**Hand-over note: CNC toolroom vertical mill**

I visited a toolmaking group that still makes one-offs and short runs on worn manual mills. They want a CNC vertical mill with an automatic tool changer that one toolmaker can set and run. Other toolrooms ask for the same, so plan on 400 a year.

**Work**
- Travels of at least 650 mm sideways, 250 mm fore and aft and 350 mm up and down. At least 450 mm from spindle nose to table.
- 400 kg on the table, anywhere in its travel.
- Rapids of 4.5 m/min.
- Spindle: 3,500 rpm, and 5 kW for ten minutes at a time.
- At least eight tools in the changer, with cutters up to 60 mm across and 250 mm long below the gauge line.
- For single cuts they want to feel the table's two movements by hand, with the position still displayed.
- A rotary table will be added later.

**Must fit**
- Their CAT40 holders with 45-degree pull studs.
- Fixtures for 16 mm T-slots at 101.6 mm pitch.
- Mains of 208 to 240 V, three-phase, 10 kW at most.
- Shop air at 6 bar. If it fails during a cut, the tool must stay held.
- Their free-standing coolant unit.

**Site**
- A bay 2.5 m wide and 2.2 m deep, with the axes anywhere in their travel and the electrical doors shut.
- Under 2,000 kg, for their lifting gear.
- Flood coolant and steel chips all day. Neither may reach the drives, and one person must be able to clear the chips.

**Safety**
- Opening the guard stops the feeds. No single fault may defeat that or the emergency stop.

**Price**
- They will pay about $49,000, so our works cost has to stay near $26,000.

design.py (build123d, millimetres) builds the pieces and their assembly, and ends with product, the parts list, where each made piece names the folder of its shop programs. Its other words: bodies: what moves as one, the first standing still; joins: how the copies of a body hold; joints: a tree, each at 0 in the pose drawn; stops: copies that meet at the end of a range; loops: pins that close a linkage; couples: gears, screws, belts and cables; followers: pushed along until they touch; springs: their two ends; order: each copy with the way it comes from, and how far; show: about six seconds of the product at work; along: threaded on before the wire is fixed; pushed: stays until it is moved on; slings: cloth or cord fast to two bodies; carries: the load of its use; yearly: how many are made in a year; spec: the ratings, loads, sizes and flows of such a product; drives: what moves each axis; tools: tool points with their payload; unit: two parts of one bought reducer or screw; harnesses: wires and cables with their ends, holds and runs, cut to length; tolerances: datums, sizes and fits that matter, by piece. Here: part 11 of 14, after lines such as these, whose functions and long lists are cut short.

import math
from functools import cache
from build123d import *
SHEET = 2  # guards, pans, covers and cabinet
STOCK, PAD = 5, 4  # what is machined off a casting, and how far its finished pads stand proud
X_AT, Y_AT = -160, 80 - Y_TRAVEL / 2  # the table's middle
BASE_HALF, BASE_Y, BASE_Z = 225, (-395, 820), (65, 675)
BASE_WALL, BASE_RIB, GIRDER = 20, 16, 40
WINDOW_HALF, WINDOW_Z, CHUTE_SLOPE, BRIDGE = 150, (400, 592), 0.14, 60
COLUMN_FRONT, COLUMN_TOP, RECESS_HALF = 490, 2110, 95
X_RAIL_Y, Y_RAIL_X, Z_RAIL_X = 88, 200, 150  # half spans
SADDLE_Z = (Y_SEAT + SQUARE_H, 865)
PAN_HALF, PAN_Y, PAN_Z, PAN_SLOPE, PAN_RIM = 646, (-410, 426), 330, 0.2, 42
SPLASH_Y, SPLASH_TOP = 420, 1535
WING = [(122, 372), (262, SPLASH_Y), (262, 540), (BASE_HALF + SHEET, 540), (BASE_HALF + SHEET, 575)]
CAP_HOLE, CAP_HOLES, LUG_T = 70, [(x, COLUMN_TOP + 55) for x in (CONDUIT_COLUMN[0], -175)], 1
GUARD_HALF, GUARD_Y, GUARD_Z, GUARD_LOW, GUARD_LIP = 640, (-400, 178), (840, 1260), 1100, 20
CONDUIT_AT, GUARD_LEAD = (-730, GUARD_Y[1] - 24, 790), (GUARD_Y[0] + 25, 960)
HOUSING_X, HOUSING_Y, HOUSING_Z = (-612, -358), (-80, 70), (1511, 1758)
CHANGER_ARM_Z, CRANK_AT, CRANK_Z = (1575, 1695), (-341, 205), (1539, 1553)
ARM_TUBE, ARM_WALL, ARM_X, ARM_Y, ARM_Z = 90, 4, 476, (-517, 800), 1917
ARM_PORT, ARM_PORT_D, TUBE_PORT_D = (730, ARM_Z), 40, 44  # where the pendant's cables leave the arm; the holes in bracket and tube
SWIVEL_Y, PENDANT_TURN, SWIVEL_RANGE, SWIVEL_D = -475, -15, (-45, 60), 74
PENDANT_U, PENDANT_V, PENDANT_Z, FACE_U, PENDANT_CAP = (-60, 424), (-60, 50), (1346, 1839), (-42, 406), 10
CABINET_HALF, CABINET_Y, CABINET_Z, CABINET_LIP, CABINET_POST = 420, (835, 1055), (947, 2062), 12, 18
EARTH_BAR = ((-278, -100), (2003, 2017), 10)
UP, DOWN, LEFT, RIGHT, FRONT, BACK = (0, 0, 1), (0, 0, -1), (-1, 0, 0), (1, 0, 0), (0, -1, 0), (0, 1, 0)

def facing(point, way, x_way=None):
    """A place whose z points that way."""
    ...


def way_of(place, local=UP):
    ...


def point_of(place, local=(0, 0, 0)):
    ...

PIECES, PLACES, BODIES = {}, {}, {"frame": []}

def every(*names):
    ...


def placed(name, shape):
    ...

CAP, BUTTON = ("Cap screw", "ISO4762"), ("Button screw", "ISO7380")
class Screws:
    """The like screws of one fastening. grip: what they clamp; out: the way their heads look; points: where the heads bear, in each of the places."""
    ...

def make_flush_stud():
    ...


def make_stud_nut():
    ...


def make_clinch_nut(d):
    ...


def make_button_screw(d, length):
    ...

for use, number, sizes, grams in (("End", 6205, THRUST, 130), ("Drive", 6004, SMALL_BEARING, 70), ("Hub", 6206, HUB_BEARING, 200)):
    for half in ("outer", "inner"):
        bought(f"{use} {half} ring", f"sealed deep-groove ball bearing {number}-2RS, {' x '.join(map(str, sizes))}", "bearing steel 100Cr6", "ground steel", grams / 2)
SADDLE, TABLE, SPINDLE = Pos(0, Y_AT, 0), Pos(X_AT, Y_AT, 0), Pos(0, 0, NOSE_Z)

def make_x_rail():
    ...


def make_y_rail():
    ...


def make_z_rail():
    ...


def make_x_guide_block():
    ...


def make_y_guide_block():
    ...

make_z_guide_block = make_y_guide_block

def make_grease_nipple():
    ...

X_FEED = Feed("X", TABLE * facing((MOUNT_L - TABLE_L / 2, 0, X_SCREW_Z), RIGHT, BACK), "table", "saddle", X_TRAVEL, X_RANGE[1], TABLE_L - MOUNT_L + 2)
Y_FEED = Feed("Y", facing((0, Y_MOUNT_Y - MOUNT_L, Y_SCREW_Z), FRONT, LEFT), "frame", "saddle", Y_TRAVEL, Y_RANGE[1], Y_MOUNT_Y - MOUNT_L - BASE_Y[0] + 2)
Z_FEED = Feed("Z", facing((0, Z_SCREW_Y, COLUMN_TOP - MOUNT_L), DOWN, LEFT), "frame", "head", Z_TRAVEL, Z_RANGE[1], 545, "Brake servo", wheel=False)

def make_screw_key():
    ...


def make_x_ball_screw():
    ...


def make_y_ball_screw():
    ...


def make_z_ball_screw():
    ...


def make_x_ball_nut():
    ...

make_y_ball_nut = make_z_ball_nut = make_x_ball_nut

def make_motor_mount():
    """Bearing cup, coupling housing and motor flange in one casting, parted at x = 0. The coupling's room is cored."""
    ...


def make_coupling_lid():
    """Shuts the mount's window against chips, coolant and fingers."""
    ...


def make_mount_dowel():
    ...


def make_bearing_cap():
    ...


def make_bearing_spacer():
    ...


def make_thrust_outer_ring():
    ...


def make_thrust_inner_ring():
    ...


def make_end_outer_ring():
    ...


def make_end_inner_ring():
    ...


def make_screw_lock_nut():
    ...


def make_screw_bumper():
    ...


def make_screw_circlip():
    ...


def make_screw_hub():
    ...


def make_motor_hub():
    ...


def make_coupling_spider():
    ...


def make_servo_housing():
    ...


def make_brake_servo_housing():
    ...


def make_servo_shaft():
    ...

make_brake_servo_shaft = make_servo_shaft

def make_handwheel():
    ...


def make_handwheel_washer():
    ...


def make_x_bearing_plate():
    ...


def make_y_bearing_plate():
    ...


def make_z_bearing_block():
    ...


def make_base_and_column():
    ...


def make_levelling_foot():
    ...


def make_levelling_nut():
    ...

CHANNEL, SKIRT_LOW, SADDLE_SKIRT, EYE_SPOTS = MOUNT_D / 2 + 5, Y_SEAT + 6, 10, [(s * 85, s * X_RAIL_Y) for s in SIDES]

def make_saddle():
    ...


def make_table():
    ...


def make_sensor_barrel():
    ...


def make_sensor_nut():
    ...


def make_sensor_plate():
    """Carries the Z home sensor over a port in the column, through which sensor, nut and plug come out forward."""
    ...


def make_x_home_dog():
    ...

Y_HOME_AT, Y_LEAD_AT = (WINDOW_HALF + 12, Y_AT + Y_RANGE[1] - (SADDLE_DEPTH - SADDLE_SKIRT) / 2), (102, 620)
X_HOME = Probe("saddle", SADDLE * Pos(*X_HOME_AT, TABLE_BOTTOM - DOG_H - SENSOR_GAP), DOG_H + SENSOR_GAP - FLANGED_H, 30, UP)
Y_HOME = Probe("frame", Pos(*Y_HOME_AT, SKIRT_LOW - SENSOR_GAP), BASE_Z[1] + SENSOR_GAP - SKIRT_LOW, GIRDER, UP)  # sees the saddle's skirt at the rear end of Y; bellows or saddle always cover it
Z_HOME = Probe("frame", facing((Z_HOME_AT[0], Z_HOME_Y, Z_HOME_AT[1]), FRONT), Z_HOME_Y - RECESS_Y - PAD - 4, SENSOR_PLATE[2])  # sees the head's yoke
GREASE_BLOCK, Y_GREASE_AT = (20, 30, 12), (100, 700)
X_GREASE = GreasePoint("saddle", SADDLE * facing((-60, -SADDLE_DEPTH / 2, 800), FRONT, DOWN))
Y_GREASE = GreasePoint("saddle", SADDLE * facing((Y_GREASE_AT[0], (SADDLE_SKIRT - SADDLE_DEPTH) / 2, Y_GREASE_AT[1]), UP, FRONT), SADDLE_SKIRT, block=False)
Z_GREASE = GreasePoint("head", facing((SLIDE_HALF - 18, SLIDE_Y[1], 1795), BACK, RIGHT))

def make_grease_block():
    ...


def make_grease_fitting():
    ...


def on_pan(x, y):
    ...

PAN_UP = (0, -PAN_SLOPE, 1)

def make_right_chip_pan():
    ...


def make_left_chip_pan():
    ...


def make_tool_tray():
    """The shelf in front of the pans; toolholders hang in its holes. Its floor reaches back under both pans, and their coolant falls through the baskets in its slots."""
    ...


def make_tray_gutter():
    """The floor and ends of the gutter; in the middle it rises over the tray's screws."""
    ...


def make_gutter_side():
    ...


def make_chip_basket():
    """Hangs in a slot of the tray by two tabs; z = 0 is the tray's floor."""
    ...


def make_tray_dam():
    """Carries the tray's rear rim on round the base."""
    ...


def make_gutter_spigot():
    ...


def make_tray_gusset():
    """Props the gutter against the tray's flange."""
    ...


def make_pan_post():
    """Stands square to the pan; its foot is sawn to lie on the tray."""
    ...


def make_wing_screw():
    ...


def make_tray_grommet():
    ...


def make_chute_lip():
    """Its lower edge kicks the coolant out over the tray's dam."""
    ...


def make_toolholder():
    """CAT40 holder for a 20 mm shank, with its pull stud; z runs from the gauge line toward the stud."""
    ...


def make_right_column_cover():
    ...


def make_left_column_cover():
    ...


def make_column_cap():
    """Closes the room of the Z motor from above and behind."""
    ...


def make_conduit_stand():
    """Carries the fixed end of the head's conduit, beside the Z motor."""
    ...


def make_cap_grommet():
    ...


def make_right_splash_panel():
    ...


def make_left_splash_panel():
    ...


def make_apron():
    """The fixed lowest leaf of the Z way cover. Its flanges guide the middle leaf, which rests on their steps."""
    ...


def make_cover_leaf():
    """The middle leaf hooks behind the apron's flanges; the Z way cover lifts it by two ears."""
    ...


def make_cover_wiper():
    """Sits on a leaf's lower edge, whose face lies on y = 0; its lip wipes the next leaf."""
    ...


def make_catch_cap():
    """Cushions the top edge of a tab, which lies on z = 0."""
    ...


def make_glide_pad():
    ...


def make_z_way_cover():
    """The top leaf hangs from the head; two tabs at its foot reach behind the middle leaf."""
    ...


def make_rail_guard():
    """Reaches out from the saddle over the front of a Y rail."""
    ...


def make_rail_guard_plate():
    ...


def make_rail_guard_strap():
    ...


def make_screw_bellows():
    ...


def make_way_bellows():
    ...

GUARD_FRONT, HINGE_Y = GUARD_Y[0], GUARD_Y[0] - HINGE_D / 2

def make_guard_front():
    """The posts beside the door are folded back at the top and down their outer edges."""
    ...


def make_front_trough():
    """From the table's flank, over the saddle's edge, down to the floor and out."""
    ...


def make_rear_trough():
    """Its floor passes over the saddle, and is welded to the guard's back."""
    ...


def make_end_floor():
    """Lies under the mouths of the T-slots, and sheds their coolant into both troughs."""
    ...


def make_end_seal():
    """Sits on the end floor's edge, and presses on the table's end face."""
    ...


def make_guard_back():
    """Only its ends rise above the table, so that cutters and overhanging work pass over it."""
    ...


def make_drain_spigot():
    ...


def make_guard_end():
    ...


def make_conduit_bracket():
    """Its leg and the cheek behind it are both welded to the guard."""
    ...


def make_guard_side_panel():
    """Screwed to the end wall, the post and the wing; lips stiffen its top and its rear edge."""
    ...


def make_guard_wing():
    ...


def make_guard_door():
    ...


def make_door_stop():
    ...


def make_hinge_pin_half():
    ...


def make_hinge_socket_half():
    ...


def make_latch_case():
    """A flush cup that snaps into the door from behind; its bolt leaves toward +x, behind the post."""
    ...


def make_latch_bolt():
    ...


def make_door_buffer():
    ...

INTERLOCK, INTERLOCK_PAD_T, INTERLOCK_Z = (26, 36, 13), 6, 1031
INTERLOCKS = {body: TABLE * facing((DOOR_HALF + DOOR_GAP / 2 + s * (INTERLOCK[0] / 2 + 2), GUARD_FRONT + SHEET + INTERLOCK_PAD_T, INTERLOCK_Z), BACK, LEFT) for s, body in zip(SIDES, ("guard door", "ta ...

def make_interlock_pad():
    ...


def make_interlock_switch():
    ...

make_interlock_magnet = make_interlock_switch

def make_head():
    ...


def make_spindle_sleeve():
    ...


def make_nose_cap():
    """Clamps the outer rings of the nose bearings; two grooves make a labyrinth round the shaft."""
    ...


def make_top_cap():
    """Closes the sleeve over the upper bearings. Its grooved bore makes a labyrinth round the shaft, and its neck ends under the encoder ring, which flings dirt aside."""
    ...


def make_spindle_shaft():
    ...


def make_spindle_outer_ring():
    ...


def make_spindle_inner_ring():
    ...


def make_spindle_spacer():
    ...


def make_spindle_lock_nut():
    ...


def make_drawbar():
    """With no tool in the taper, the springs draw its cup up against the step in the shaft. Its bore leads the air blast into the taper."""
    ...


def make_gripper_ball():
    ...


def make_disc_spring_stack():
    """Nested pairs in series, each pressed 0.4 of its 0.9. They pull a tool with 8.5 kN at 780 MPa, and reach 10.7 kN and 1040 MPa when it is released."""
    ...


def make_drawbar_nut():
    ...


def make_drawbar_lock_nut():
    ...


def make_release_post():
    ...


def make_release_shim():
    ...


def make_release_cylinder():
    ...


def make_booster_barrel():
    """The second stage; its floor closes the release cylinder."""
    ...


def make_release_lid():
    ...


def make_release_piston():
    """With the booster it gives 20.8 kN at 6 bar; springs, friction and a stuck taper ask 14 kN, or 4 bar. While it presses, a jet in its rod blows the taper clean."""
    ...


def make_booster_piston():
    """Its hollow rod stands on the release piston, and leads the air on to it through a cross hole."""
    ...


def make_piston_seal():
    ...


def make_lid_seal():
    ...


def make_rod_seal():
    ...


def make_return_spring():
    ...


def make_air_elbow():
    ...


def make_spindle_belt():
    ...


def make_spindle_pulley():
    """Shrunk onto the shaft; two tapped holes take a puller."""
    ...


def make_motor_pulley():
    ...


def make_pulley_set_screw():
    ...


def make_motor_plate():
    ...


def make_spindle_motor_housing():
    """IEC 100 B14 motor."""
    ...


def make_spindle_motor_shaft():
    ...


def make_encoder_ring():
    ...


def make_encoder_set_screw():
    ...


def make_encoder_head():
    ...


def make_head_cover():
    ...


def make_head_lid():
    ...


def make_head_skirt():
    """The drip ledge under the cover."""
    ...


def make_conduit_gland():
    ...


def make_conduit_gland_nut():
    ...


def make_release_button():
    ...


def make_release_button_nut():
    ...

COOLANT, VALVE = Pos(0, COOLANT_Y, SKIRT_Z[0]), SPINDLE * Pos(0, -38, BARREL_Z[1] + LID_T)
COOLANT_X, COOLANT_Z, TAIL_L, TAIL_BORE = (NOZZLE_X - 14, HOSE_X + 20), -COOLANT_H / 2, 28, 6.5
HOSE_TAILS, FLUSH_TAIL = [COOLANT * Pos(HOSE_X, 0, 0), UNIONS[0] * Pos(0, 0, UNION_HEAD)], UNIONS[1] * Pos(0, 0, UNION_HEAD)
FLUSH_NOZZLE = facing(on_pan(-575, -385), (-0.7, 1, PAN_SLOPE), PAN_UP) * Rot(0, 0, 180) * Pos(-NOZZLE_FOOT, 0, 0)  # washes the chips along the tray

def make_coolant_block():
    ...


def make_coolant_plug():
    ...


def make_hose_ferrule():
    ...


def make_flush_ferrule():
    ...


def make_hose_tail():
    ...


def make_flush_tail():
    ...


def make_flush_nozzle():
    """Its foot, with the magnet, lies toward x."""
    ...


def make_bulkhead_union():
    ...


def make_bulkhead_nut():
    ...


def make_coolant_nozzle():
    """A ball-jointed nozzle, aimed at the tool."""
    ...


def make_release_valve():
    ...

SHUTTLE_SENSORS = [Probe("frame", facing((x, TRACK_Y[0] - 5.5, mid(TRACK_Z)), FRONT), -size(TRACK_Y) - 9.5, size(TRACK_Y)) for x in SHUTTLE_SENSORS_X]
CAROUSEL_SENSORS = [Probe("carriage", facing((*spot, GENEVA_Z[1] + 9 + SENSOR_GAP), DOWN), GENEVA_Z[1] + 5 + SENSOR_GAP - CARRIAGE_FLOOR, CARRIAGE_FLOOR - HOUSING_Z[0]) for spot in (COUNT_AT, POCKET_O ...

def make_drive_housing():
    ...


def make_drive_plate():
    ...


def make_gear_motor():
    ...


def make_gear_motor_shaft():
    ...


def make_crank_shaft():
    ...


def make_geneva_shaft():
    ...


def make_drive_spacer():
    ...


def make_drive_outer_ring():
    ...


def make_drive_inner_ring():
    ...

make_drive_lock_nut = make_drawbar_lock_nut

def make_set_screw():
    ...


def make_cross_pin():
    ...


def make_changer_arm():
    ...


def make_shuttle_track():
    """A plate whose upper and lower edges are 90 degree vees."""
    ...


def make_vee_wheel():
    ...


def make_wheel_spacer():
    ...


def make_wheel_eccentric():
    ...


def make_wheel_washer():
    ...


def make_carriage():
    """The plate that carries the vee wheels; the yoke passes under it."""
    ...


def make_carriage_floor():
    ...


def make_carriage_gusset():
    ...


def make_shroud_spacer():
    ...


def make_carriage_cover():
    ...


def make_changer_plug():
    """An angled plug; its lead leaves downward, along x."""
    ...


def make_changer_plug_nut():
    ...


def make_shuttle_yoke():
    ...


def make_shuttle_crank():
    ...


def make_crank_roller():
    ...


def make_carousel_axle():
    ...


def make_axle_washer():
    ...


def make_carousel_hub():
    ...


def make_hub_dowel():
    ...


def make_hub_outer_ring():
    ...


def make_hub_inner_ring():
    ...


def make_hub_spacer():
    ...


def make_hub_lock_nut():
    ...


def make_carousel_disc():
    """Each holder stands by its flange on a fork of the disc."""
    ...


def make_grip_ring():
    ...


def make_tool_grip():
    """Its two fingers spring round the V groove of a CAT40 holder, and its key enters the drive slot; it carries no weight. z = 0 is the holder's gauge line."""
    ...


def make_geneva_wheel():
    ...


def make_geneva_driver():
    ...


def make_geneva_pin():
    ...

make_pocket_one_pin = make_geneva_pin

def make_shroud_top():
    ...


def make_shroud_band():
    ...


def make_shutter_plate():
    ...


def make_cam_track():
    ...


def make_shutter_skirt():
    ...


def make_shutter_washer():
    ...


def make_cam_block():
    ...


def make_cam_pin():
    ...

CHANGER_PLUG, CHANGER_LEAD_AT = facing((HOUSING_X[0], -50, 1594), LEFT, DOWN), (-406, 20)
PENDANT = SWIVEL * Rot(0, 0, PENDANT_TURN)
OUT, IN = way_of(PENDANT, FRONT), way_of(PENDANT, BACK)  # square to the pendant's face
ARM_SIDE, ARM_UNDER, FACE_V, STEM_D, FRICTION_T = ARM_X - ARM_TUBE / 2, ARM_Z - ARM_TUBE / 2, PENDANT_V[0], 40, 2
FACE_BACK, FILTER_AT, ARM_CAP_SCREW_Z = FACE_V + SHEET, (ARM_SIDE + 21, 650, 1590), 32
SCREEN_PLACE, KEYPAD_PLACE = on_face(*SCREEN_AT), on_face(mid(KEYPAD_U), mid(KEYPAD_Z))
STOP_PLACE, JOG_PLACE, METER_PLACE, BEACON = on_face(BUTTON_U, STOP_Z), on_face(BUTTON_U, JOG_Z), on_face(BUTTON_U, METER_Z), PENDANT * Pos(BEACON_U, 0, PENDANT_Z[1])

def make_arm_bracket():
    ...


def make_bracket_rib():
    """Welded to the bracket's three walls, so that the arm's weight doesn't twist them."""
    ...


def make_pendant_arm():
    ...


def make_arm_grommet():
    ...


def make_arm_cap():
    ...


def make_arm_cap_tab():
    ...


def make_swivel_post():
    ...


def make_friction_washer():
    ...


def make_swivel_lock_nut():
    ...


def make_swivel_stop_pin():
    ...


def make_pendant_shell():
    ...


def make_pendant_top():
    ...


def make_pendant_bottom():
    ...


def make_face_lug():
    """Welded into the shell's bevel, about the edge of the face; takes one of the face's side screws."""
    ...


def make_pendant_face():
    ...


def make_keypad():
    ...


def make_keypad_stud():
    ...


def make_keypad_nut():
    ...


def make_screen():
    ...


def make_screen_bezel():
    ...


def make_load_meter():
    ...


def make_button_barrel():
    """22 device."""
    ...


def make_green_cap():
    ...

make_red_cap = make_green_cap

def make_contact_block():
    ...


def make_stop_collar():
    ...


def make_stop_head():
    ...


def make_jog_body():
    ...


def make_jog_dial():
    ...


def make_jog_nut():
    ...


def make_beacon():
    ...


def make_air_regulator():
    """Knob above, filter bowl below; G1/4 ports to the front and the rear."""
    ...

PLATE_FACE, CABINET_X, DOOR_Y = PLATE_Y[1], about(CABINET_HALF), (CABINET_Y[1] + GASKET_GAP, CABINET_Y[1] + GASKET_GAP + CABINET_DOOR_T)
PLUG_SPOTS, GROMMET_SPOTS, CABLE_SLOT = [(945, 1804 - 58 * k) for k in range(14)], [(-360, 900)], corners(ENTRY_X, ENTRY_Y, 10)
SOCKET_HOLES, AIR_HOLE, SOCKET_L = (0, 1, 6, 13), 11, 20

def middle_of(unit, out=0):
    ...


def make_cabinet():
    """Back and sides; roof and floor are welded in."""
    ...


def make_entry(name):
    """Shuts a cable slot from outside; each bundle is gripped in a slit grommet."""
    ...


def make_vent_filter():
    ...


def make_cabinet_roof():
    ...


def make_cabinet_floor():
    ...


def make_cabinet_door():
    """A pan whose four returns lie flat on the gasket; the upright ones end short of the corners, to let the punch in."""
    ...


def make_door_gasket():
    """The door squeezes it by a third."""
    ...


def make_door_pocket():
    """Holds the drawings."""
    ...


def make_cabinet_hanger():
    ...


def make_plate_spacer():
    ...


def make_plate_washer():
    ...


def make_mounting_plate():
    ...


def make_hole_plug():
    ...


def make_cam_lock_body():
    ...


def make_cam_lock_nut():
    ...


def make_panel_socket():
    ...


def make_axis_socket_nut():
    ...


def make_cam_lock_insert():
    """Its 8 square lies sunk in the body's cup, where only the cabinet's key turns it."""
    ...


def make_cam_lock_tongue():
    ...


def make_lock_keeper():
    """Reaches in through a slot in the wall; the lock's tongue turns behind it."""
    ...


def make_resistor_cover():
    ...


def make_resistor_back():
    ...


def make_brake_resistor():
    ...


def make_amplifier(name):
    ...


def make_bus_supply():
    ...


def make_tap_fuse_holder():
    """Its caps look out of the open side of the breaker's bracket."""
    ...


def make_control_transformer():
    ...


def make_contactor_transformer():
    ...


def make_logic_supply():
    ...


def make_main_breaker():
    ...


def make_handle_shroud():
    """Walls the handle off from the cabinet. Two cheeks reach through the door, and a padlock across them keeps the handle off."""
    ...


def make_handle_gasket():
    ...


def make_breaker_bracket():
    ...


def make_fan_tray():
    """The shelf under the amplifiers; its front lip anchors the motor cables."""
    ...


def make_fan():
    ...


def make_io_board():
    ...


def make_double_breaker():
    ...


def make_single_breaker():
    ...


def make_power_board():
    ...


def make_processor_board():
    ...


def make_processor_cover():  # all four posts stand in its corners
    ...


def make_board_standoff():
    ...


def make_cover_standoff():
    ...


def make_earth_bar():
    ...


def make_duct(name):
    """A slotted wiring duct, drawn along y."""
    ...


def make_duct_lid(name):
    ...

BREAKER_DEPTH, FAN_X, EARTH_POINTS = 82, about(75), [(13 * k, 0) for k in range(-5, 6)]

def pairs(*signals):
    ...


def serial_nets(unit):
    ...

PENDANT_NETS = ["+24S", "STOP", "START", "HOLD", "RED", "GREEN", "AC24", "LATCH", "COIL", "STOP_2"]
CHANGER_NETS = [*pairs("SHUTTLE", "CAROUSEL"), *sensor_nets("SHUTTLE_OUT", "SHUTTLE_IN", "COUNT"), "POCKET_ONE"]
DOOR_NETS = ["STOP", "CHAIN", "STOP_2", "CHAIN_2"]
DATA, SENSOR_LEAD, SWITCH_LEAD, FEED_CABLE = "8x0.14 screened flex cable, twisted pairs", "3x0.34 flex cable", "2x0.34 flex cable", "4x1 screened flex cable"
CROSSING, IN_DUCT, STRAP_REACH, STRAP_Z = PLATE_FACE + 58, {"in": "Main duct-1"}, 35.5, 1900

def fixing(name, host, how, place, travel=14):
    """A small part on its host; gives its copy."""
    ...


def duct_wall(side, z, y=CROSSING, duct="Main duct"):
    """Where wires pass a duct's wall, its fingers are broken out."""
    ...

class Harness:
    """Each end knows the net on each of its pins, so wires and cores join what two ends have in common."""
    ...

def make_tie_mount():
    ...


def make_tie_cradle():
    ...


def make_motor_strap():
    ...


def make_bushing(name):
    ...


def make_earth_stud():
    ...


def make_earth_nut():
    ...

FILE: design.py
with Harness("Cylinder air", "Release valve-1") as h:
    h.end("valve", "Release valve-1", "fitting", point_of(VALVE, (45, 0, 12)), RIGHT)
    h.end("elbow", "Air elbow-1", "fitting", point_of(PLACES["Air elbow"][0], (24, 0, 16)), way_of(PLACES["Air elbow"][0], RIGHT))
    h.run("valve", point_of(VALVE, (92, 45, 18)), "elbow")
    h.cable("PU hose 8x6", "valve", "elbow", d=8)

with Harness("Z motor and changer") as h:
    h.servo(Z_FEED)
    h.amplifier("Z", "6x1 screened cable", "1 mm2", 6)
    h.socket("changer", "IO")
    h.end("shuttle", "Gear motor-1", "lead", point_of(Pos(0, 26, 100) * PLACES["Gear motor"][0]), BACK, pairs("SHUTTLE"))
    h.end("carousel", "Gear motor-2", "lead", point_of(Pos(26, 0, 100) * PLACES["Gear motor"][1]), RIGHT, pairs("CAROUSEL"))
    h.end("socket", "Changer plug-1", "mould", point_of(CHANGER_PLUG, (0, 0, -10)), RIGHT, CHANGER_NETS[-4:])
    h.tie("column", (-150, 690, COLUMN_TOP), (0.5, 1, 0), 18, "Base and column-1", UP)
    h.bushing("cover", "Changer bushing", "Left column cover", (-WING[1][0], 470, 2030), LEFT)
    h.bushing("carriage", "Changer bushing", "Carriage cover", (*CHANGER_LEAD_AT, HOUSING_Z[1]), UP)
    h.fork("motor", (CRANK_AT[0] - STRAP_REACH, CRANK_AT[1], STRAP_Z), BACK, by=fixing("Motor strap", "Gear motor-1", "clamp", Pos(*CRANK_AT, STRAP_Z), 40))
    h.fork("arm", (-345, 285, 1770))
    h.grommet("Roof entry")
    h.fork("cabinet", (-4, 880, 1950))
    h.fork("drives", (-8, 866, 1550))
    for key in ("Z motor", "Z encoder"):
        h.run("column", (-178, 577, 2152), (-192, 515, 2215), key)
    h.run("column", (-175, 577, 2142), (-200, 480, 2120), "cover", cover="ties")
    h.run("cover", (-345, 400, 2020), (-372, 290, 1915), "motor", cover="grey sleeve")
    h.run("motor", (-400, 50, 1900), "carriage", cover="grey conduit 12")  # arched high enough for the shuttle's travel
    h.run("motor", (-360, 275, 1860), "arm", cover="grey sleeve")
    h.run("motor", (-358, 270, 1890), "shuttle")
    h.run("carriage", "carousel")
    h.run("carriage", (-450, -45, 1660), (-540, -60, 1620), "socket")
    h.run("column", (-35, 850, 2135), "entry", "cabinet", cover="ties")
    h.run("cabinet", duct_wall(1, 1890), "Z count")
    h.run("cabinet", (-7, 864, 1850), "drives", **IN_DUCT)
    h.run("drives", duct_wall(1, 1440, 870), (170, 895, 1434), "Z jacket")
    h.run("drives", (-6, 866, 1370), duct_wall(1, 1270, 900), "changer", **IN_DUCT)
    for key, probe, way in zip(("shuttle_out", "shuttle_in"), SHUTTLE_SENSORS, ((-450, 275, 1705), (-250, 275, 1710))):
        h.sensor(key, probe)
        h.run("arm", way, key)
        h.cable(SENSOR_LEAD, "changer", key, 0.02)
    for key in ("shuttle", "carousel"):
        h.cable("2x0.5 flex cable", "changer", key, 2.2)
    h.cable("4x0.34 flex cable", "changer", "socket", 0.04)

with Harness("Carousel sensors") as h:
    h.end("plug", "Changer plug-1", "mould", point_of(CHANGER_PLUG, (46, 0, 34)), DOWN, CHANGER_NETS[-4:])
    h.bushing("wall", "Sleeve bushing", "Carriage cover", (HOUSING_X[0], 0, 1630), LEFT)
    h.run("plug", (-650, -20, 1515), (-652, 12, 1570), "wall", cover="sleeve")
    for key, probe, way in zip(("count", "pocket_one"), CAROUSEL_SENSORS, ([], [(-540, -48, 1640), (-440, -58, 1640)])):
        h.sensor(key, probe)
        h.run("wall", *way, key)
        h.cable(SENSOR_LEAD, "plug", key, 0.02)

with Harness("Y motor") as h:
    h.servo(Y_FEED)
    h.amplifier("Y", FEED_CABLE, "1 mm2", 6)
    h.fork("column", (-100, 770, 720), (0.7, 1, 0.2))
    h.grommet("Floor entry")
    h.fork("drives", (-10, 886, 1345))
    h.run("column", (-175, 665, 710), "Y motor")
    h.run("column", (-152, 680, 712), "Y encoder")
    h.run("column", (-20, 875, 810), "entry", cover="braid")
    h.run("entry", "drives", **IN_DUCT)
    h.run("drives", duct_wall(1, 1438, 888), (220, 885, 1447), "Y jacket")
    h.run("drives", (-6, 886, 1790), duct_wall(1, 1858), "Y count", **IN_DUCT)

with Harness("Table") as h:
    h.servo(X_FEED)
    h.amplifier("X", FEED_CABLE, "1 mm2", 6)
    h.socket("table", "IO")
    h.socket("y input", "IO", "y_home")
    h.sensor("x_home", X_HOME)
    h.sensor("y_home", Y_HOME)
    h.end("door", "Interlock switch-1", "lead", point_of(INTERLOCKS["table"], (0, -INTERLOCK[1] / 2, INTERLOCK[2] / 2)), DOWN, DOOR_NETS)
    for k in range(4):
        h.tie(f"front {k}", point_of(TABLE, (430 - 330 * k, GUARD_FRONT + SHEET, GUARD_LEAD[1])), LEFT, 5, "Guard front-1")
    for k in range(3):
        h.tie(f"end {k}", point_of(TABLE, (-GUARD_HALF, 155 * k - 250, GUARD_LEAD[1] + 25)), BACK, 5, "Guard end-1", LEFT)
    h.bushing("guard", "Sensor bushing", "Guard end", point_of(TABLE, (-GUARD_HALF, *GUARD_LEAD)), LEFT)
    h.bushing("bracket", "Conduit bushing", "Conduit bracket", point_of(TABLE, (*CONDUIT_AT[:2], CONDUIT_AT[2] + SHEET)), UP)
    h.bushing("panel", "Conduit bushing", "Left splash panel", (-560, SPLASH_Y, 720), FRONT)
    h.tie("girder", (WINDOW_HALF, 120, BASE_Z[1] - GIRDER / 2 + 5), BACK, 8, "Base and column-1", LEFT)
    h.tie("plate", (250, PLATE_FACE, 975), RIGHT, 10)
    h.fork("floor", (12, 892, 890))
    h.grommet("Floor entry")
    h.fork("inside", (12, 892, 955))
    h.fork("drives", (8, 884, 1360))
    h.fork("inputs", (376, 885, 1015))
    h.run("bracket", (-860, -50, 610), (-700, 60, 600), "panel", cover="conduit 16")  # a short loop, which stays off the pan
    h.run("door", "front 0", "front 1", "front 2", "front 3", "guard", (-835, -410, 970), "end 0", "end 1", "end 2", (-860, 95, 930), "bracket", "X motor")
    h.run("bracket", "X encoder")
    h.run("panel", (-470, 680, 720), (-260, 860, 740), (-50, 895, 790), "floor", cover="braid")
    h.run("floor", (50, 820, 700), (99, 560, 620), (Y_LEAD_AT[0], 465, Y_LEAD_AT[1]), (105, 400, 626), "girder", (140, 72, 610), (152, 45, 535), "y_home")
    h.run("girder", (110, -40, 580), (68, -175, 630), "x_home")
    h.run("floor", "entry", "inside")
    h.run("inside", (8, 886, 1000), "drives", **IN_DUCT)
    h.run("drives", duct_wall(1, 1428, 875), (250, 872, 1434), (330, 915, 1440), "X jacket")
    h.run("drives", (3, 890, 1770), duct_wall(1, 1835), "X count", **IN_DUCT)
    h.run("inside", (45, 888, 984), "plate", (345, 882, 972), "inputs")
    for key, z in (("table", 1048), ("y input", 1070)):
        h.run("inputs", duct_wall(-1, z, 892, "Lower duct"), key)
    h.cable("4x0.34 flex cable", "table", "door", 0.1)
    h.cable(SENSOR_LEAD, "table", "x_home", 0.02)
    h.cable(SENSOR_LEAD, "y input", "y_home", 0.02)

with Harness("Z home") as h:
    h.socket("input", "IO", "z_home")
    h.sensor("z_home", Z_HOME)
    h.tie("floor", (200, 915, CABINET_Z[0] + SHEET), RIGHT, 5, "Cabinet floor-1", UP)
    h.grommet("Floor entry")
    h.run("z_home", (-30, 680, 1820), (-20, 700, 1300), (0, 730, 880), (15, 820, 800), (22, 918, 890), "entry", (60, 920, 978), "floor")
    h.run("floor", (360, 895, 965), (386, 885, 1040), duct_wall(-1, 1096, 892, "Lower duct"), "input")
    h.cable(SENSOR_LEAD, "input", "z_home", 0.02)

with Harness("Pressure switch") as h:
    h.socket("air", "IO")
    h.end("switch", "Air regulator-1", "lead", point_of(Pos(FILTER_AT), (21, 0, -18)), RIGHT, h.nets["air"])
    h.bushing("wall", "Sensor bushing", "Cabinet", (CABINET_HALF, *PLUG_SPOTS[AIR_HOLE]), RIGHT)
    h.run("switch", (495, 690, 1520), (470, 920, 1200), "wall", "air")
    h.cable(SWITCH_LEAD, "air", "switch", 0.01)

with Harness("Pendant") as h:
    h.socket("pendant", "IO")
    h.end("jacket", None, "strip", point_of(PENDANT, (12, 36, 1665)), DOWN, PENDANT_NETS, body="pendant")
    h.end("beacon", "Beacon-1", "lead", point_of(BEACON, (0, 0, -12)), DOWN, ["+24S", "RED", "GREEN"], row=way_of(PENDANT, RIGHT))
    contacts = {"start": ["+24S", "START"], "on": ["LATCH", "COIL"], "hold": ["+24S", "HOLD"], "off": ["LATCH", "AC24"], "stop": ["+24S", "STOP"], "stop 2": ["+24S", "STOP_2"]}
    blocks = [*zip(every("Contact block"), PLACES["Contact block"]), *(("Stop contact block-1", STOP_PLACE * Pos(0, 10 * s, 0)) for s in (1, -1))]
    for (key, nets), (copy, place) in zip(contacts.items(), blocks):
        h.end(key, copy, "ferrule", point_of(place, (0, 0, -52)), IN, nets, row=way_of(place, RIGHT), pitch=12)
        h.wires("0.25 mm2", "jacket", key, 0.1, nets if key in ("on", "stop") else nets[1:])
    for a, b in (("on", "off"), ("stop", "stop 2"), ("stop 2", "start"), ("start", "hold"), ("hold", "beacon")):
        h.wires("0.25 mm2", a, b, 0.15)
    h.wires("0.25 mm2", "jacket", "beacon", 0.1, ["RED", "GREEN"])
    for key, u, z, d in (("top", 10, 1720, 13), ("upper", 70, 1700, 5), ("lower", 16, 1470, 4)):
        h.tie(key, point_of(PENDANT, (u, PENDANT_V[1] - SHEET, z)), UP, d, "Pendant shell-1", OUT)
    h.tie("column", (150, 740, COLUMN_TOP), (-1, 0.5, 0), 13, "Base and column-1", UP)
    h.grommet("Roof entry")
    h.fork("cabinet", (16, 886, 1875))
    h.run("top", point_of(PENDANT, (0, 0, 1850)), (ARM_X, SWIVEL_Y + 5, ARM_Z - 15), (ARM_X, SWIVEL_Y + 60, ARM_Z + 28), (ARM_X + 20, 0, ARM_Z - 25), (ARM_X + 20, 660, ARM_Z - 10), (ARM_SIDE, *ARM_PORT), (330, 700, 2000), (250, 695, 2118), "column")
    h.run("column", (85, 830, 2135), (35, 910, 2125), "entry", (16, 900, 1960), "cabinet")
    h.run("cabinet", (20, 884, 1700), (21, 880, 1200), (20, 890, 1140), duct_wall(1, 1118, 900), "pendant", **IN_DUCT)
    h.run("top", "jacket", "stop")
    h.run("jacket", "stop 2")
    h.run("jacket", "lower", "start", cover="ties")
    h.run("lower", "hold")
    h.run("jacket", point_of(PENDANT, (50, 36, 1625)), "upper", "on")
    h.run("upper", "off")
    h.run("upper", point_of(PENDANT, (130, 35, 1785)), point_of(PENDANT, (340, 15, 1790)), "beacon")
    for unit, place, spot, z in (("Screen", SCREEN_PLACE, (-60, -62, -22), 1820), ("Keypad", KEYPAD_PLACE, (-90, 70, -SHEET - 4), 1797)):
        h.socket(unit.lower(), "Processor")
        h.end(unit, f"{unit}-1", "Micro-Fit 2x4", point_of(place, spot), IN, serial_nets(unit.upper()), row=UP, keyed="label")
        h.run("top", point_of(PENDANT, (60, 15, 1630)), unit)
        h.run("cabinet", duct_wall(1, z), unit.lower())
        h.cable("8x0.25 screened cable, twisted pairs", unit.lower(), unit, 0.35)
    h.cable("10x0.25 cable", "pendant", "jacket", 0.2)

for name, copy, place, deep, nets, up in (("Jog dial", "Jog body-1", JOG_PLACE, 20, ["+5V", "GND", "JOG_A", "JOG_B"], 20), ("Load meter", "Load meter-1", METER_PLACE, 30, ["METER", "GND"], 90)):
    with Harness(name, "Jog nut-1") as h:
        h.end("unit", copy, "lead", point_of(place, (0, 0, -deep)), IN, nets, row=UP)
        h.end("keypad", "Keypad-1", f"KK {len(nets)}", point_of(KEYPAD_PLACE, (-130, up, -SHEET - 4)), IN, nets, row=UP)
        h.run("unit", "keypad", cover="twisted")
        h.wires("AWG24", "keypad", "unit", 0.05)

# Coolant and grease
with Harness("Coolant") as h:
    for k, tail in enumerate(HOSE_TAILS, 1):
        h.end(f"tail {k}", f"Hose tail-{k}", "fitting", point_of(tail, (0, 0, TAIL_L)), way_of(tail))
    h.run("tail 1", (170, 120, 1640), (240, 150, 1400), (320, 300, 1270), (350, 385, 1400), (320, 415, 1550), "tail 2")
    h.cable("black braided silicone hose 13x9", "tail 2", "tail 1", d=13)

with Harness("Pan flush") as h:
    h.end("tail", "Flush tail-1", "fitting", point_of(FLUSH_TAIL, (0, 0, TAIL_L)), FRONT)
    h.end("nozzle", "Flush nozzle-1", "fitting", point_of(FLUSH_NOZZLE, (0, 0, TAIL_L)), way_of(FLUSH_NOZZLE))
    for key, y in (("high", 100), ("low", -200)):
        h.tie(key, on_pan(FLUSH_TAIL.position.X, y), (0, 1, PAN_SLOPE), 19, "Left chip pan-1", PAN_UP)
    h.run("tail", "high", "low", "nozzle")
    h.cable("white PVC hose 19x13", "tail", "nozzle", d=19)

with Harness("X grease", "@x screw") as h:
    for key, y in (("front", -X_RAIL_Y - 34), ("rear", 30 - X_RAIL_Y)):
        h.tie(key, (X_GREASE.at.position.X, Y_AT + y, SADDLE_Z[1]), BACK, 4, "Saddle-1", UP)
    h.grease(X_FEED, X_GREASE, (-60, -227, 862), "front", "rear")

with Harness("Y grease", "@y screw") as h:
    h.tie("rib", (Y_GREASE_AT[0], Y_AT + CHANNEL + 7, SADDLE_Z[0] - STOCK), BACK, 4, "Saddle-1", DOWN)
    h.grease(Y_FEED, Y_GREASE, "rib", (97, 60, 704), (60, 98, 699))

with Harness("Z grease", Z_GREASE.fitting[0]) as h:
    h.grease(Z_FEED, Z_GREASE, (80, 450, 1808), (44, 480, 1830), nut="@z screw")

fixing("Hole plug", "Guard end-2", "snap", TABLE * facing((GUARD_HALF, *GUARD_LEAD), RIGHT))
EARTH_SCREWS = Screws(BUTTON, 4, 6, LUG_T, "frame", UP, [(*EARTH_POINTS[k], EARTH_BAR[2] + LUG_T) for k in (0, 1, 2, 10)], middle_of(EARTH_BAR))

# ---------------------------------------------------------------- assembly
if __name__ == "__main__":
    assembly = Compound(children=[
        *placed("Grease nipple", make_grease_nipple()),  # Grease nipple
        *placed("X rail", make_x_rail()),  # X rail
        *placed("X guide block", make_x_guide_block()),  # X guide block
        *placed("Y rail", make_y_rail()),  # Y rail
        *placed("Y guide block", make_y_guide_block()),  # Y guide block
        *placed("Z rail", make_z_rail()),  # Z rail
        *placed("Z guide block", make_z_guide_block()),  # Z guide block
        *placed("Motor mount", make_motor_mount()),  # Motor mount
        *placed("Coupling lid", make_coupling_lid()),  # Coupling lid
        *placed("Mount dowel", make_mount_dowel()),  # Mount dowel
        *placed("Bearing cap", make_bearing_cap()),  # Bearing cap
        *placed("Bearing spacer", make_bearing_spacer()),  # Bearing spacer
        *placed("Handwheel", make_handwheel()),  # Handwheel
        *placed("Thrust outer ring", make_thrust_outer_ring()),  # Thrust outer ring
        *placed("Thrust inner ring", make_thrust_inner_ring()),  # Thrust inner ring
        *placed("Screw hub", make_screw_hub()),  # Screw hub
        *placed("Coupling spider", make_coupling_spider()),  # Coupling spider
        *placed("Motor hub", make_motor_hub()),  # Motor hub
        *placed("Screw bumper", make_screw_bumper()),  # Screw bumper
        *placed("Screw key", make_screw_key()),  # Screw key
        *placed("Screw circlip", make_screw_circlip()),  # Screw circlip
        *placed("Handwheel washer", make_handwheel_washer()),  # Handwheel washer
        *placed("Screw lock nut", make_screw_lock_nut()),  # Screw lock nut
        *placed("Servo housing", make_servo_housing()),  # Servo housing
        *placed("Servo shaft", make_servo_shaft()),  # Servo shaft
        *placed("Brake servo housing", make_brake_servo_housing()),  # Brake servo housing
        *placed("Brake servo shaft", make_brake_servo_shaft()),  # Brake servo shaft
        *placed("End outer ring", make_end_outer_ring()),  # End outer ring
        *placed("End inner ring", make_end_inner_ring()),  # End inner ring
        *placed("X ball screw", make_x_ball_screw()),  # X ball screw
        *placed("X ball nut", make_x_ball_nut()),  # X ball nut
        *placed("Y ball screw", make_y_ball_screw()),  # Y ball screw
        *placed("Y ball nut", make_y_ball_nut()),  # Y ball nut
        *placed("Z ball screw", make_z_ball_screw()),  # Z ball screw
        *placed("Z ball nut", make_z_ball_nut()),  # Z ball nut
        *placed("X bearing plate", make_x_bearing_plate()),  # X bearing plate
        *placed("Y bearing plate", make_y_bearing_plate()),  # Y bearing plate
        *placed("Z bearing block", make_z_bearing_block()),  # Z bearing block
        *placed("Base and column", make_base_and_column()),  # Base and column
        *placed("Saddle", make_saddle()),  # Saddle
        *placed("Table", make_table()),  # Table
        *placed("Levelling foot", make_levelling_foot()),  # Levelling foot
        *placed("Levelling nut", make_levelling_nut()),  # Levelling nut
        *placed("Sensor barrel", make_sensor_barrel()),  # Sensor barrel
        *placed("Sensor nut", make_sensor_nut()),  # Sensor nut
        *placed("X home dog", make_x_home_dog()),  # X home dog
        *placed("Sensor plate", make_sensor_plate()),  # Sensor plate
        *placed("Grease block", make_grease_block()),  # Grease block
        *placed("Grease fitting", make_grease_fitting()),  # Grease fitting
        *placed("Clinch nut", make_clinch_nut(5)),  # Clinch nut
        *placed("Flush stud", make_flush_stud()),  # Flush stud
        *placed("Stud nut", make_stud_nut()),  # Stud nut
        *placed("Small clinch nut", make_clinch_nut(4)),  # Small clinch nut
        *placed("Right chip pan", make_right_chip_pan()),  # Right chip pan
        *placed("Right column cover", make_right_column_cover()),  # Right column cover
        *placed("Right splash panel", make_right_splash_panel()),  # Right splash panel
        *placed("Left chip pan", make_left_chip_pan()),  # Left chip pan
        *placed("Left column cover", make_left_column_cover()),  # Left column cover
        *placed("Left splash panel", make_left_splash_panel()),  # Left splash panel
        *placed("Tool tray", make_tool_tray()),  # Tool tray
        *placed("Tray gutter", make_tray_gutter()),  # Tray gutter
        *placed("Gutter side", make_gutter_side()),  # Gutter side
        *placed("Tray dam", make_tray_dam()),  # Tray dam
        *placed("Chip basket", make_chip_basket()),  # Chip basket
        *placed("Gutter spigot", make_gutter_spigot()),  # Gutter spigot
        *placed("Tray gusset", make_tray_gusset()),  # Tray gusset
        *placed("Pan post", make_pan_post()),  # Pan post
        *placed("Wing screw", make_wing_screw()),  # Wing screw
        *placed("Chute lip", make_chute_lip()),  # Chute lip
        *placed("Column cap", make_column_cap()),  # Column cap
        *placed("Conduit stand", make_conduit_stand()),  # Conduit stand
        *placed("Apron", make_apron()),  # Apron
        *placed("Cover leaf", make_cover_leaf()),  # Cover leaf
        *placed("Z way cover", make_z_way_cover()),  # Z way cover
        *placed("Cover wiper", make_cover_wiper()),  # Cover wiper
        *placed("Catch cap", make_catch_cap()),  # Catch cap
        *placed("Glide pad", make_glide_pad()),  # Glide pad
        *placed("Rail guard", make_rail_guard()),  # Rail guard
        *placed("Rail guard plate", make_rail_guard_plate()),  # Rail guard plate
        *placed("Rail guard strap", make_rail_guard_strap()),  # Rail guard strap
        *placed("Screw bellows", make_screw_bellows()),  # Screw bellows
        *placed("Way bellows", make_way_bellows()),  # Way bellows
        *placed("Toolholder", make_toolholder()),  # Toolholder
        *placed("Tray grommet", make_tray_grommet()),  # Tray grommet
        *placed("Guard front", make_guard_front()),  # Guard front
        *placed("Guard door", make_guard_door()),  # Guard door
        *placed("Front trough", make_front_trough()),  # Front trough
        *placed("Rear trough", make_rear_trough()),  # Rear trough
        *placed("Guard back", make_guard_back()),  # Guard back
        *placed("Guard side panel", make_guard_side_panel()),  # Guard side panel
        *placed("Guard wing", make_guard_wing()),  # Guard wing
        *placed("Guard end", make_guard_end()),  # Guard end
        *placed("Door stop", make_door_stop()),  # Door stop
        *placed("Drain spigot", make_drain_spigot()),  # Drain spigot
        *placed("End floor", make_end_floor()),  # End floor
        *placed("End seal", make_end_seal()),  # End seal
        *placed("Hinge pin half", make_hinge_pin_half()),  # Hinge pin half
        *placed("Hinge socket half", make_hinge_socket_half()),  # Hinge socket half
        *placed("Latch case", make_latch_case()),  # Latch case
        *placed("Latch bolt", make_latch_bolt()),  # Latch bolt
        *placed("Door buffer", make_door_buffer()),  # Door buffer
        *placed("Interlock pad", make_interlock_pad()),  # Interlock pad
        *placed("Interlock magnet", make_interlock_magnet()),  # Interlock magnet
        *placed("Interlock switch", make_interlock_switch()),  # Interlock switch
        *placed("Head", make_head()),  # Head
        *placed("Spindle sleeve", make_spindle_sleeve()),  # Spindle sleeve
        *placed("Nose cap", make_nose_cap()),  # Nose cap
        *placed("Top cap", make_top_cap()),  # Top cap
        *placed("Spindle shaft", make_spindle_shaft()),  # Spindle shaft
        *placed("Spindle spacer", make_spindle_spacer()),  # Spindle spacer
        *placed("Spindle pulley", make_spindle_pulley()),  # Spindle pulley
        *placed("Drawbar", make_drawbar()),  # Drawbar
        *placed("Drawbar nut", make_drawbar_nut()),  # Drawbar nut
        *placed("Release post", make_release_post()),  # Release post
        *placed("Release cylinder", make_release_cylinder()),  # Release cylinder
        *placed("Release lid", make_release_lid()),  # Release lid
        *placed("Release piston", make_release_piston()),  # Release piston
        *placed("Booster barrel", make_booster_barrel()),  # Booster barrel
        *placed("Booster piston", make_booster_piston()),  # Booster piston
        *placed("Release shim", make_release_shim()),  # Release shim
        *placed("Rod seal", make_rod_seal()),  # Rod seal
        *placed("Return spring", make_return_spring()),  # Return spring
        *placed("Motor plate", make_motor_plate()),  # Motor plate
        *placed("Head cover", make_head_cover()),  # Head cover
        *placed("Head lid", make_head_lid()),  # Head lid
        *placed("Head skirt", make_head_skirt()),  # Head skirt
        *placed("Spindle outer ring", make_spindle_outer_ring()),  # Spindle outer ring
        *placed("Spindle inner ring", make_spindle_inner_ring()),  # Spindle inner ring
        *placed("Spindle lock nut", make_spindle_lock_nut()),  # Spindle lock nut
        *placed("Drawbar lock nut", make_drawbar_lock_nut()),  # Drawbar lock nut
        *placed("Gripper ball", make_gripper_ball()),  # Gripper ball
        *placed("Piston seal", make_piston_seal()),  # Piston seal
        *placed("Lid seal", make_lid_seal()),  # Lid seal
        *placed("Disc spring stack", make_disc_spring_stack()),  # Disc spring stack
        *placed("Air elbow", make_air_elbow()),  # Air elbow
        *placed("Spindle belt", make_spindle_belt()),  # Spindle belt
        *placed("Motor pulley", make_motor_pulley()),  # Motor pulley
        *placed("Pulley set screw", make_pulley_set_screw()),  # Pulley set screw
        *placed("Spindle motor housing", make_spindle_motor_housing()),  # Spindle motor housing
        *placed("Spindle motor shaft", make_spindle_motor_shaft()),  # Spindle motor shaft
        *placed("Encoder ring", make_encoder_ring()),  # Encoder ring
        *placed("Encoder set screw", make_encoder_set_screw()),  # Encoder set screw
        *placed("Encoder head", make_encoder_head()),  # Encoder head
        *placed("Conduit gland", make_conduit_gland()),  # Conduit gland
        *placed("Conduit gland nut", make_conduit_gland_nut()),  # Conduit gland nut
        *placed("Release button", make_release_button()),  # Release button
        *placed("Release button nut", make_release_button_nut()),  # Release button nut
        *placed("Coolant block", make_coolant_block()),  # Coolant block
        *placed("Coolant plug", make_coolant_plug()),  # Coolant plug
        *placed("Coolant nozzle", make_coolant_nozzle()),  # Coolant nozzle
        *placed("Hose tail", make_hose_tail()),  # Hose tail
        *placed("Flush tail", make_flush_tail()),  # Flush tail
        *placed("Flush nozzle", make_flush_nozzle()),  # Flush nozzle
        *placed("Hose ferrule", make_hose_ferrule()),  # Hose ferrule
        *placed("Flush ferrule", make_flush_ferrule()),  # Flush ferrule
        *placed("Bulkhead union", make_bulkhead_union()),  # Bulkhead union
        *placed("Bulkhead nut", make_bulkhead_nut()),  # Bulkhead nut
        *placed("Release valve", make_release_valve()),  # Release valve
        *placed("Drive housing", make_drive_housing()),  # Drive housing
        *placed("Drive plate", make_drive_plate()),  # Drive plate
        *placed("Drive spacer", make_drive_spacer()),  # Drive spacer
        *placed("Drive lock nut", make_drive_lock_nut()),  # Drive lock nut
        *placed("Gear motor shaft", make_gear_motor_shaft()),  # Gear motor shaft
        *placed("Crank shaft", make_crank_shaft()),  # Crank shaft
        *placed("Gear motor", make_gear_motor()),  # Gear motor
        *placed("Drive outer ring", make_drive_outer_ring()),  # Drive outer ring
        *placed("Drive inner ring", make_drive_inner_ring()),  # Drive inner ring
        *placed("Set screw", make_set_screw()),  # Set screw
        *placed("Cross pin", make_cross_pin()),  # Cross pin
        *placed("Geneva shaft", make_geneva_shaft()),  # Geneva shaft
        *placed("Changer arm", make_changer_arm()),  # Changer arm
        *placed("Shuttle track", make_shuttle_track()),  # Shuttle track
        *placed("Cam block", make_cam_block()),  # Cam block
        *placed("Shuttle crank", make_shuttle_crank()),  # Shuttle crank
        *placed("Carriage", make_carriage()),  # Carriage
        *placed("Carriage floor", make_carriage_floor()),  # Carriage floor
        *placed("Carriage gusset", make_carriage_gusset()),  # Carriage gusset
        *placed("Shroud spacer", make_shroud_spacer()),  # Shroud spacer
        *placed("Carriage cover", make_carriage_cover()),  # Carriage cover
        *placed("Shuttle yoke", make_shuttle_yoke()),  # Shuttle yoke
        *placed("Wheel spacer", make_wheel_spacer()),  # Wheel spacer
        *placed("Wheel eccentric", make_wheel_eccentric()),  # Wheel eccentric
        *placed("Wheel washer", make_wheel_washer()),  # Wheel washer
        *placed("Carousel axle", make_carousel_axle()),  # Carousel axle
        *placed("Axle washer", make_axle_washer()),  # Axle washer
        *placed("Hub spacer", make_hub_spacer()),  # Hub spacer
        *placed("Shutter washer", make_shutter_washer()),  # Shutter washer
        *placed("Shroud top", make_shroud_top()),  # Shroud top
        *placed("Shroud band", make_shroud_band()),  # Shroud band
        *placed("Shutter plate", make_shutter_plate()),  # Shutter plate
        *placed("Shutter skirt", make_shutter_skirt()),  # Shutter skirt
        *placed("Cam track", make_cam_track()),  # Cam track
        *placed("Carousel hub", make_carousel_hub()),  # Carousel hub
        *placed("Carousel disc", make_carousel_disc()),  # Carousel disc
        *placed("Geneva wheel", make_geneva_wheel()),  # Geneva wheel
        *placed("Tool grip", make_tool_grip()),  # Tool grip
        *placed("Grip ring", make_grip_ring()),  # Grip ring
        *placed("Geneva driver", make_geneva_driver()),  # Geneva driver
        *placed("Vee wheel", make_vee_wheel()),  # Vee wheel
        *placed("Crank roller", make_crank_roller()),  # Crank roller
        *placed("Changer plug", make_changer_plug()),  # Changer plug
        *placed("Changer plug nut", make_changer_plug_nut()),  # Changer plug nut
        *placed("Hub lock nut", make_hub_lock_nut()),  # Hub lock nut
        *placed("Hub outer ring", make_hub_outer_ring()),  # Hub outer ring
        *placed("Hub inner ring", make_hub_inner_ring()),  # Hub inner ring
        *placed("Hub dowel", make_hub_dowel()),  # Hub dowel
        *placed("Geneva pin", make_geneva_pin()),  # Geneva pin
        *placed("Pocket one pin", make_pocket_one_pin()),  # Pocket one pin
        *placed("Cam pin", make_cam_pin()),  # Cam pin
        *placed("Arm bracket", make_arm_bracket()),  # Arm bracket
        *placed("Pendant arm", make_pendant_arm()),  # Pendant arm
        *placed("Arm cap", make_arm_cap()),  # Arm cap
        *placed("Arm cap tab", make_arm_cap_tab()),  # Arm cap tab
        *placed("Bracket rib", make_bracket_rib()),  # Bracket rib
        *placed("Swivel post", make_swivel_post()),  # Swivel post
        *placed("Friction washer", make_friction_washer()),  # Friction washer
        *placed("Pendant shell", make_pendant_shell()),  # Pendant shell
        *placed("Pendant top", make_pendant_top()),  # Pendant top
        *placed("Pendant bottom", make_pendant_bottom()),  # Pendant bottom
        *placed("Face lug", make_face_lug()),  # Face lug
        *placed("Pendant face", make_pendant_face()),  # Pendant face
        *placed("Screen bezel", make_screen_bezel()),  # Screen bezel
        *placed("Swivel lock nut", make_swivel_lock_nut()),  # Swivel lock nut
        *placed("Swivel stop pin", make_swivel_stop_pin()),  # Swivel stop pin
        *placed("Keypad", make_keypad()),  # Keypad
        *placed("Keypad stud", make_keypad_stud()),  # Keypad stud
        *placed("Keypad nut", make_keypad_nut()),  # Keypad nut
        *placed("Screen", make_screen()),  # Screen
        *placed("Load meter", make_load_meter()),  # Load meter
        *placed("Button barrel", make_button_barrel()),  # Button barrel
        *placed("Green cap", make_green_cap()),  # Green cap
        *placed("Red cap", make_red_cap()),  # Red cap
        *placed("Contact block", make_contact_block()),  # Contact block
        *placed("Stop contact block", make_contact_block()),  # Stop contact block
        *placed("Stop collar", make_stop_collar()),  # Stop collar
        *placed("Stop head", make_stop_head()),  # Stop head
        *placed("Jog body", make_jog_body()),  # Jog body
        *placed("Jog dial", make_jog_dial()),  # Jog dial
        *placed("Jog nut", make_jog_nut()),  # Jog nut
        *placed("Beacon", make_beacon()),  # Beacon
        *placed("Air regulator", make_air_regulator()),  # Air regulator
        *placed("Cabinet", make_cabinet()),  # Cabinet
        *placed("Cabinet roof", make_cabinet_roof()),  # Cabinet roof
        *placed("Cabinet floor", make_cabinet_floor()),  # Cabinet floor
        *placed("Resistor cover", make_resistor_cover()),  # Resistor cover
        *placed("Resistor back", make_resistor_back()),  # Resistor back
        *placed("Cabinet door", make_cabinet_door()),  # Cabinet door
        *placed("Door pocket", make_door_pocket()),  # Door pocket
        *placed("Door gasket", make_door_gasket()),  # Door gasket
        *placed("Cabinet hanger", make_cabinet_hanger()),  # Cabinet hanger
        *placed("Plate spacer", make_plate_spacer()),  # Plate spacer
        *placed("Plate washer", make_plate_washer()),  # Plate washer
        *placed("Lock keeper", make_lock_keeper()),  # Lock keeper
        *placed("Mounting plate", make_mounting_plate()),  # Mounting plate
        *placed("Breaker bracket", make_breaker_bracket()),  # Breaker bracket
        *placed("Fan tray", make_fan_tray()),  # Fan tray
        *placed("Processor cover", make_processor_cover()),  # Processor cover
        *placed("Earth bar", make_earth_bar()),  # Earth bar
        *placed("Spindle amplifier", make_amplifier("Spindle amplifier")),  # Spindle amplifier
        *placed("Servo amplifier", make_amplifier("Servo amplifier")),  # Servo amplifier
        *placed("Bus supply", make_bus_supply()),  # Bus supply
        *placed("Control transformer", make_control_transformer()),  # Control transformer
        *placed("Contactor transformer", make_contactor_transformer()),  # Contactor transformer
        *placed("Logic supply", make_logic_supply()),  # Logic supply
        *placed("Main breaker", make_main_breaker()),  # Main breaker
        *placed("Handle shroud", make_handle_shroud()),  # Handle shroud
        *placed("Handle gasket", make_handle_gasket()),  # Handle gasket
        *placed("Tap fuse holder", make_tap_fuse_holder()),  # Tap fuse holder
        *placed("Vent filter", make_vent_filter()),  # Vent filter
        *placed("Roof entry", make_entry("Roof entry")),  # Roof entry
        *placed("Floor entry", make_entry("Floor entry")),  # Floor entry
        *placed("Fan", make_fan()),  # Fan
        *placed("Brake resistor", make_brake_resistor()),  # Brake resistor
        *placed("Hole plug", make_hole_plug()),  # Hole plug
        *placed("Cam lock body", make_cam_lock_body()),  # Cam lock body
        *placed("Cam lock tongue", make_cam_lock_tongue()),  # Cam lock tongue
        *placed("Cam lock insert", make_cam_lock_insert()),  # Cam lock insert
        *placed("Cam lock nut", make_cam_lock_nut()),  # Cam lock nut
        *placed("Board standoff", make_board_standoff()),  # Board standoff
        *placed("Cover standoff", make_cover_standoff()),  # Cover standoff
        *placed("IO board", make_io_board()),  # IO board
        *placed("Power board", make_power_board()),  # Power board
        *placed("Double breaker", make_double_breaker()),  # Double breaker

        *placed("Single breaker", make_single_breaker()),  # Single breaker
        *placed("Conduit bracket", make_conduit_bracket()),  # Conduit bracket
        *placed("Cap grommet", make_cap_grommet()),  # Cap grommet
        *placed("Arm grommet", make_arm_grommet()),  # Arm grommet
        *placed("Axis socket", make_panel_socket()),  # Axis socket
        *placed("Axis power socket", make_panel_socket()),  # Axis power socket
        *placed("Serial socket", make_panel_socket()),  # Serial socket
        *placed("Pump socket", make_panel_socket()),  # Pump socket
        *placed("Axis socket nut", make_axis_socket_nut()),  # Axis socket nut
        *placed("Tie mount", make_tie_mount()),  # Tie mount
        *placed("Tie cradle", make_tie_cradle()),  # Tie cradle
        *placed("Earth stud", make_earth_stud()),  # Earth stud
        *placed("Earth nut", make_earth_nut()),  # Earth nut
        *placed("Motor strap", make_motor_strap()),  # Motor strap
        *placed("Conduit bushing", make_bushing("Conduit bushing")),  # Conduit bushing
        *placed("Changer bushing", make_bushing("Changer bushing")),  # Changer bushing
        *placed("Mains bushing", make_bushing("Mains bushing")),  # Mains bushing
        *placed("Tap bushing", make_bushing("Tap bushing")),  # Tap bushing
        *placed("Lead bushing", make_bushing("Lead bushing")),  # Lead bushing
        *placed("Sleeve bushing", make_bushing("Sleeve bushing")),  # Sleeve bushing
        *placed("Sensor bushing", make_bushing("Sensor bushing")),  # Sensor bushing
        *placed("Processor board", make_processor_board()),  # Processor board
        *placed("Main duct", make_duct("Main duct")),  # Main duct
        *placed("Main duct lid", make_duct_lid("Main duct")),  # Main duct lid
        *placed("Lower duct", make_duct("Lower duct")),  # Lower duct
        *placed("Lower duct lid", make_duct_lid("Lower duct")),  # Lower duct lid
        *placed("Upper duct", make_duct("Upper duct")),  # Upper duct
        *placed("Upper duct lid", make_duct_lid("Upper duct")),  # Upper duct lid
        *placed("Top duct", make_duct("Top duct")),  # Top duct
        *placed("Top duct lid", make_duct_lid("Top duct")),  # Top duct lid
        *placed("Button screw M3x8", make_button_screw(3, 8)),  # Button screw M3x8
        *placed("Button screw M4x6", make_button_screw(4, 6)),  # Button screw M4x6
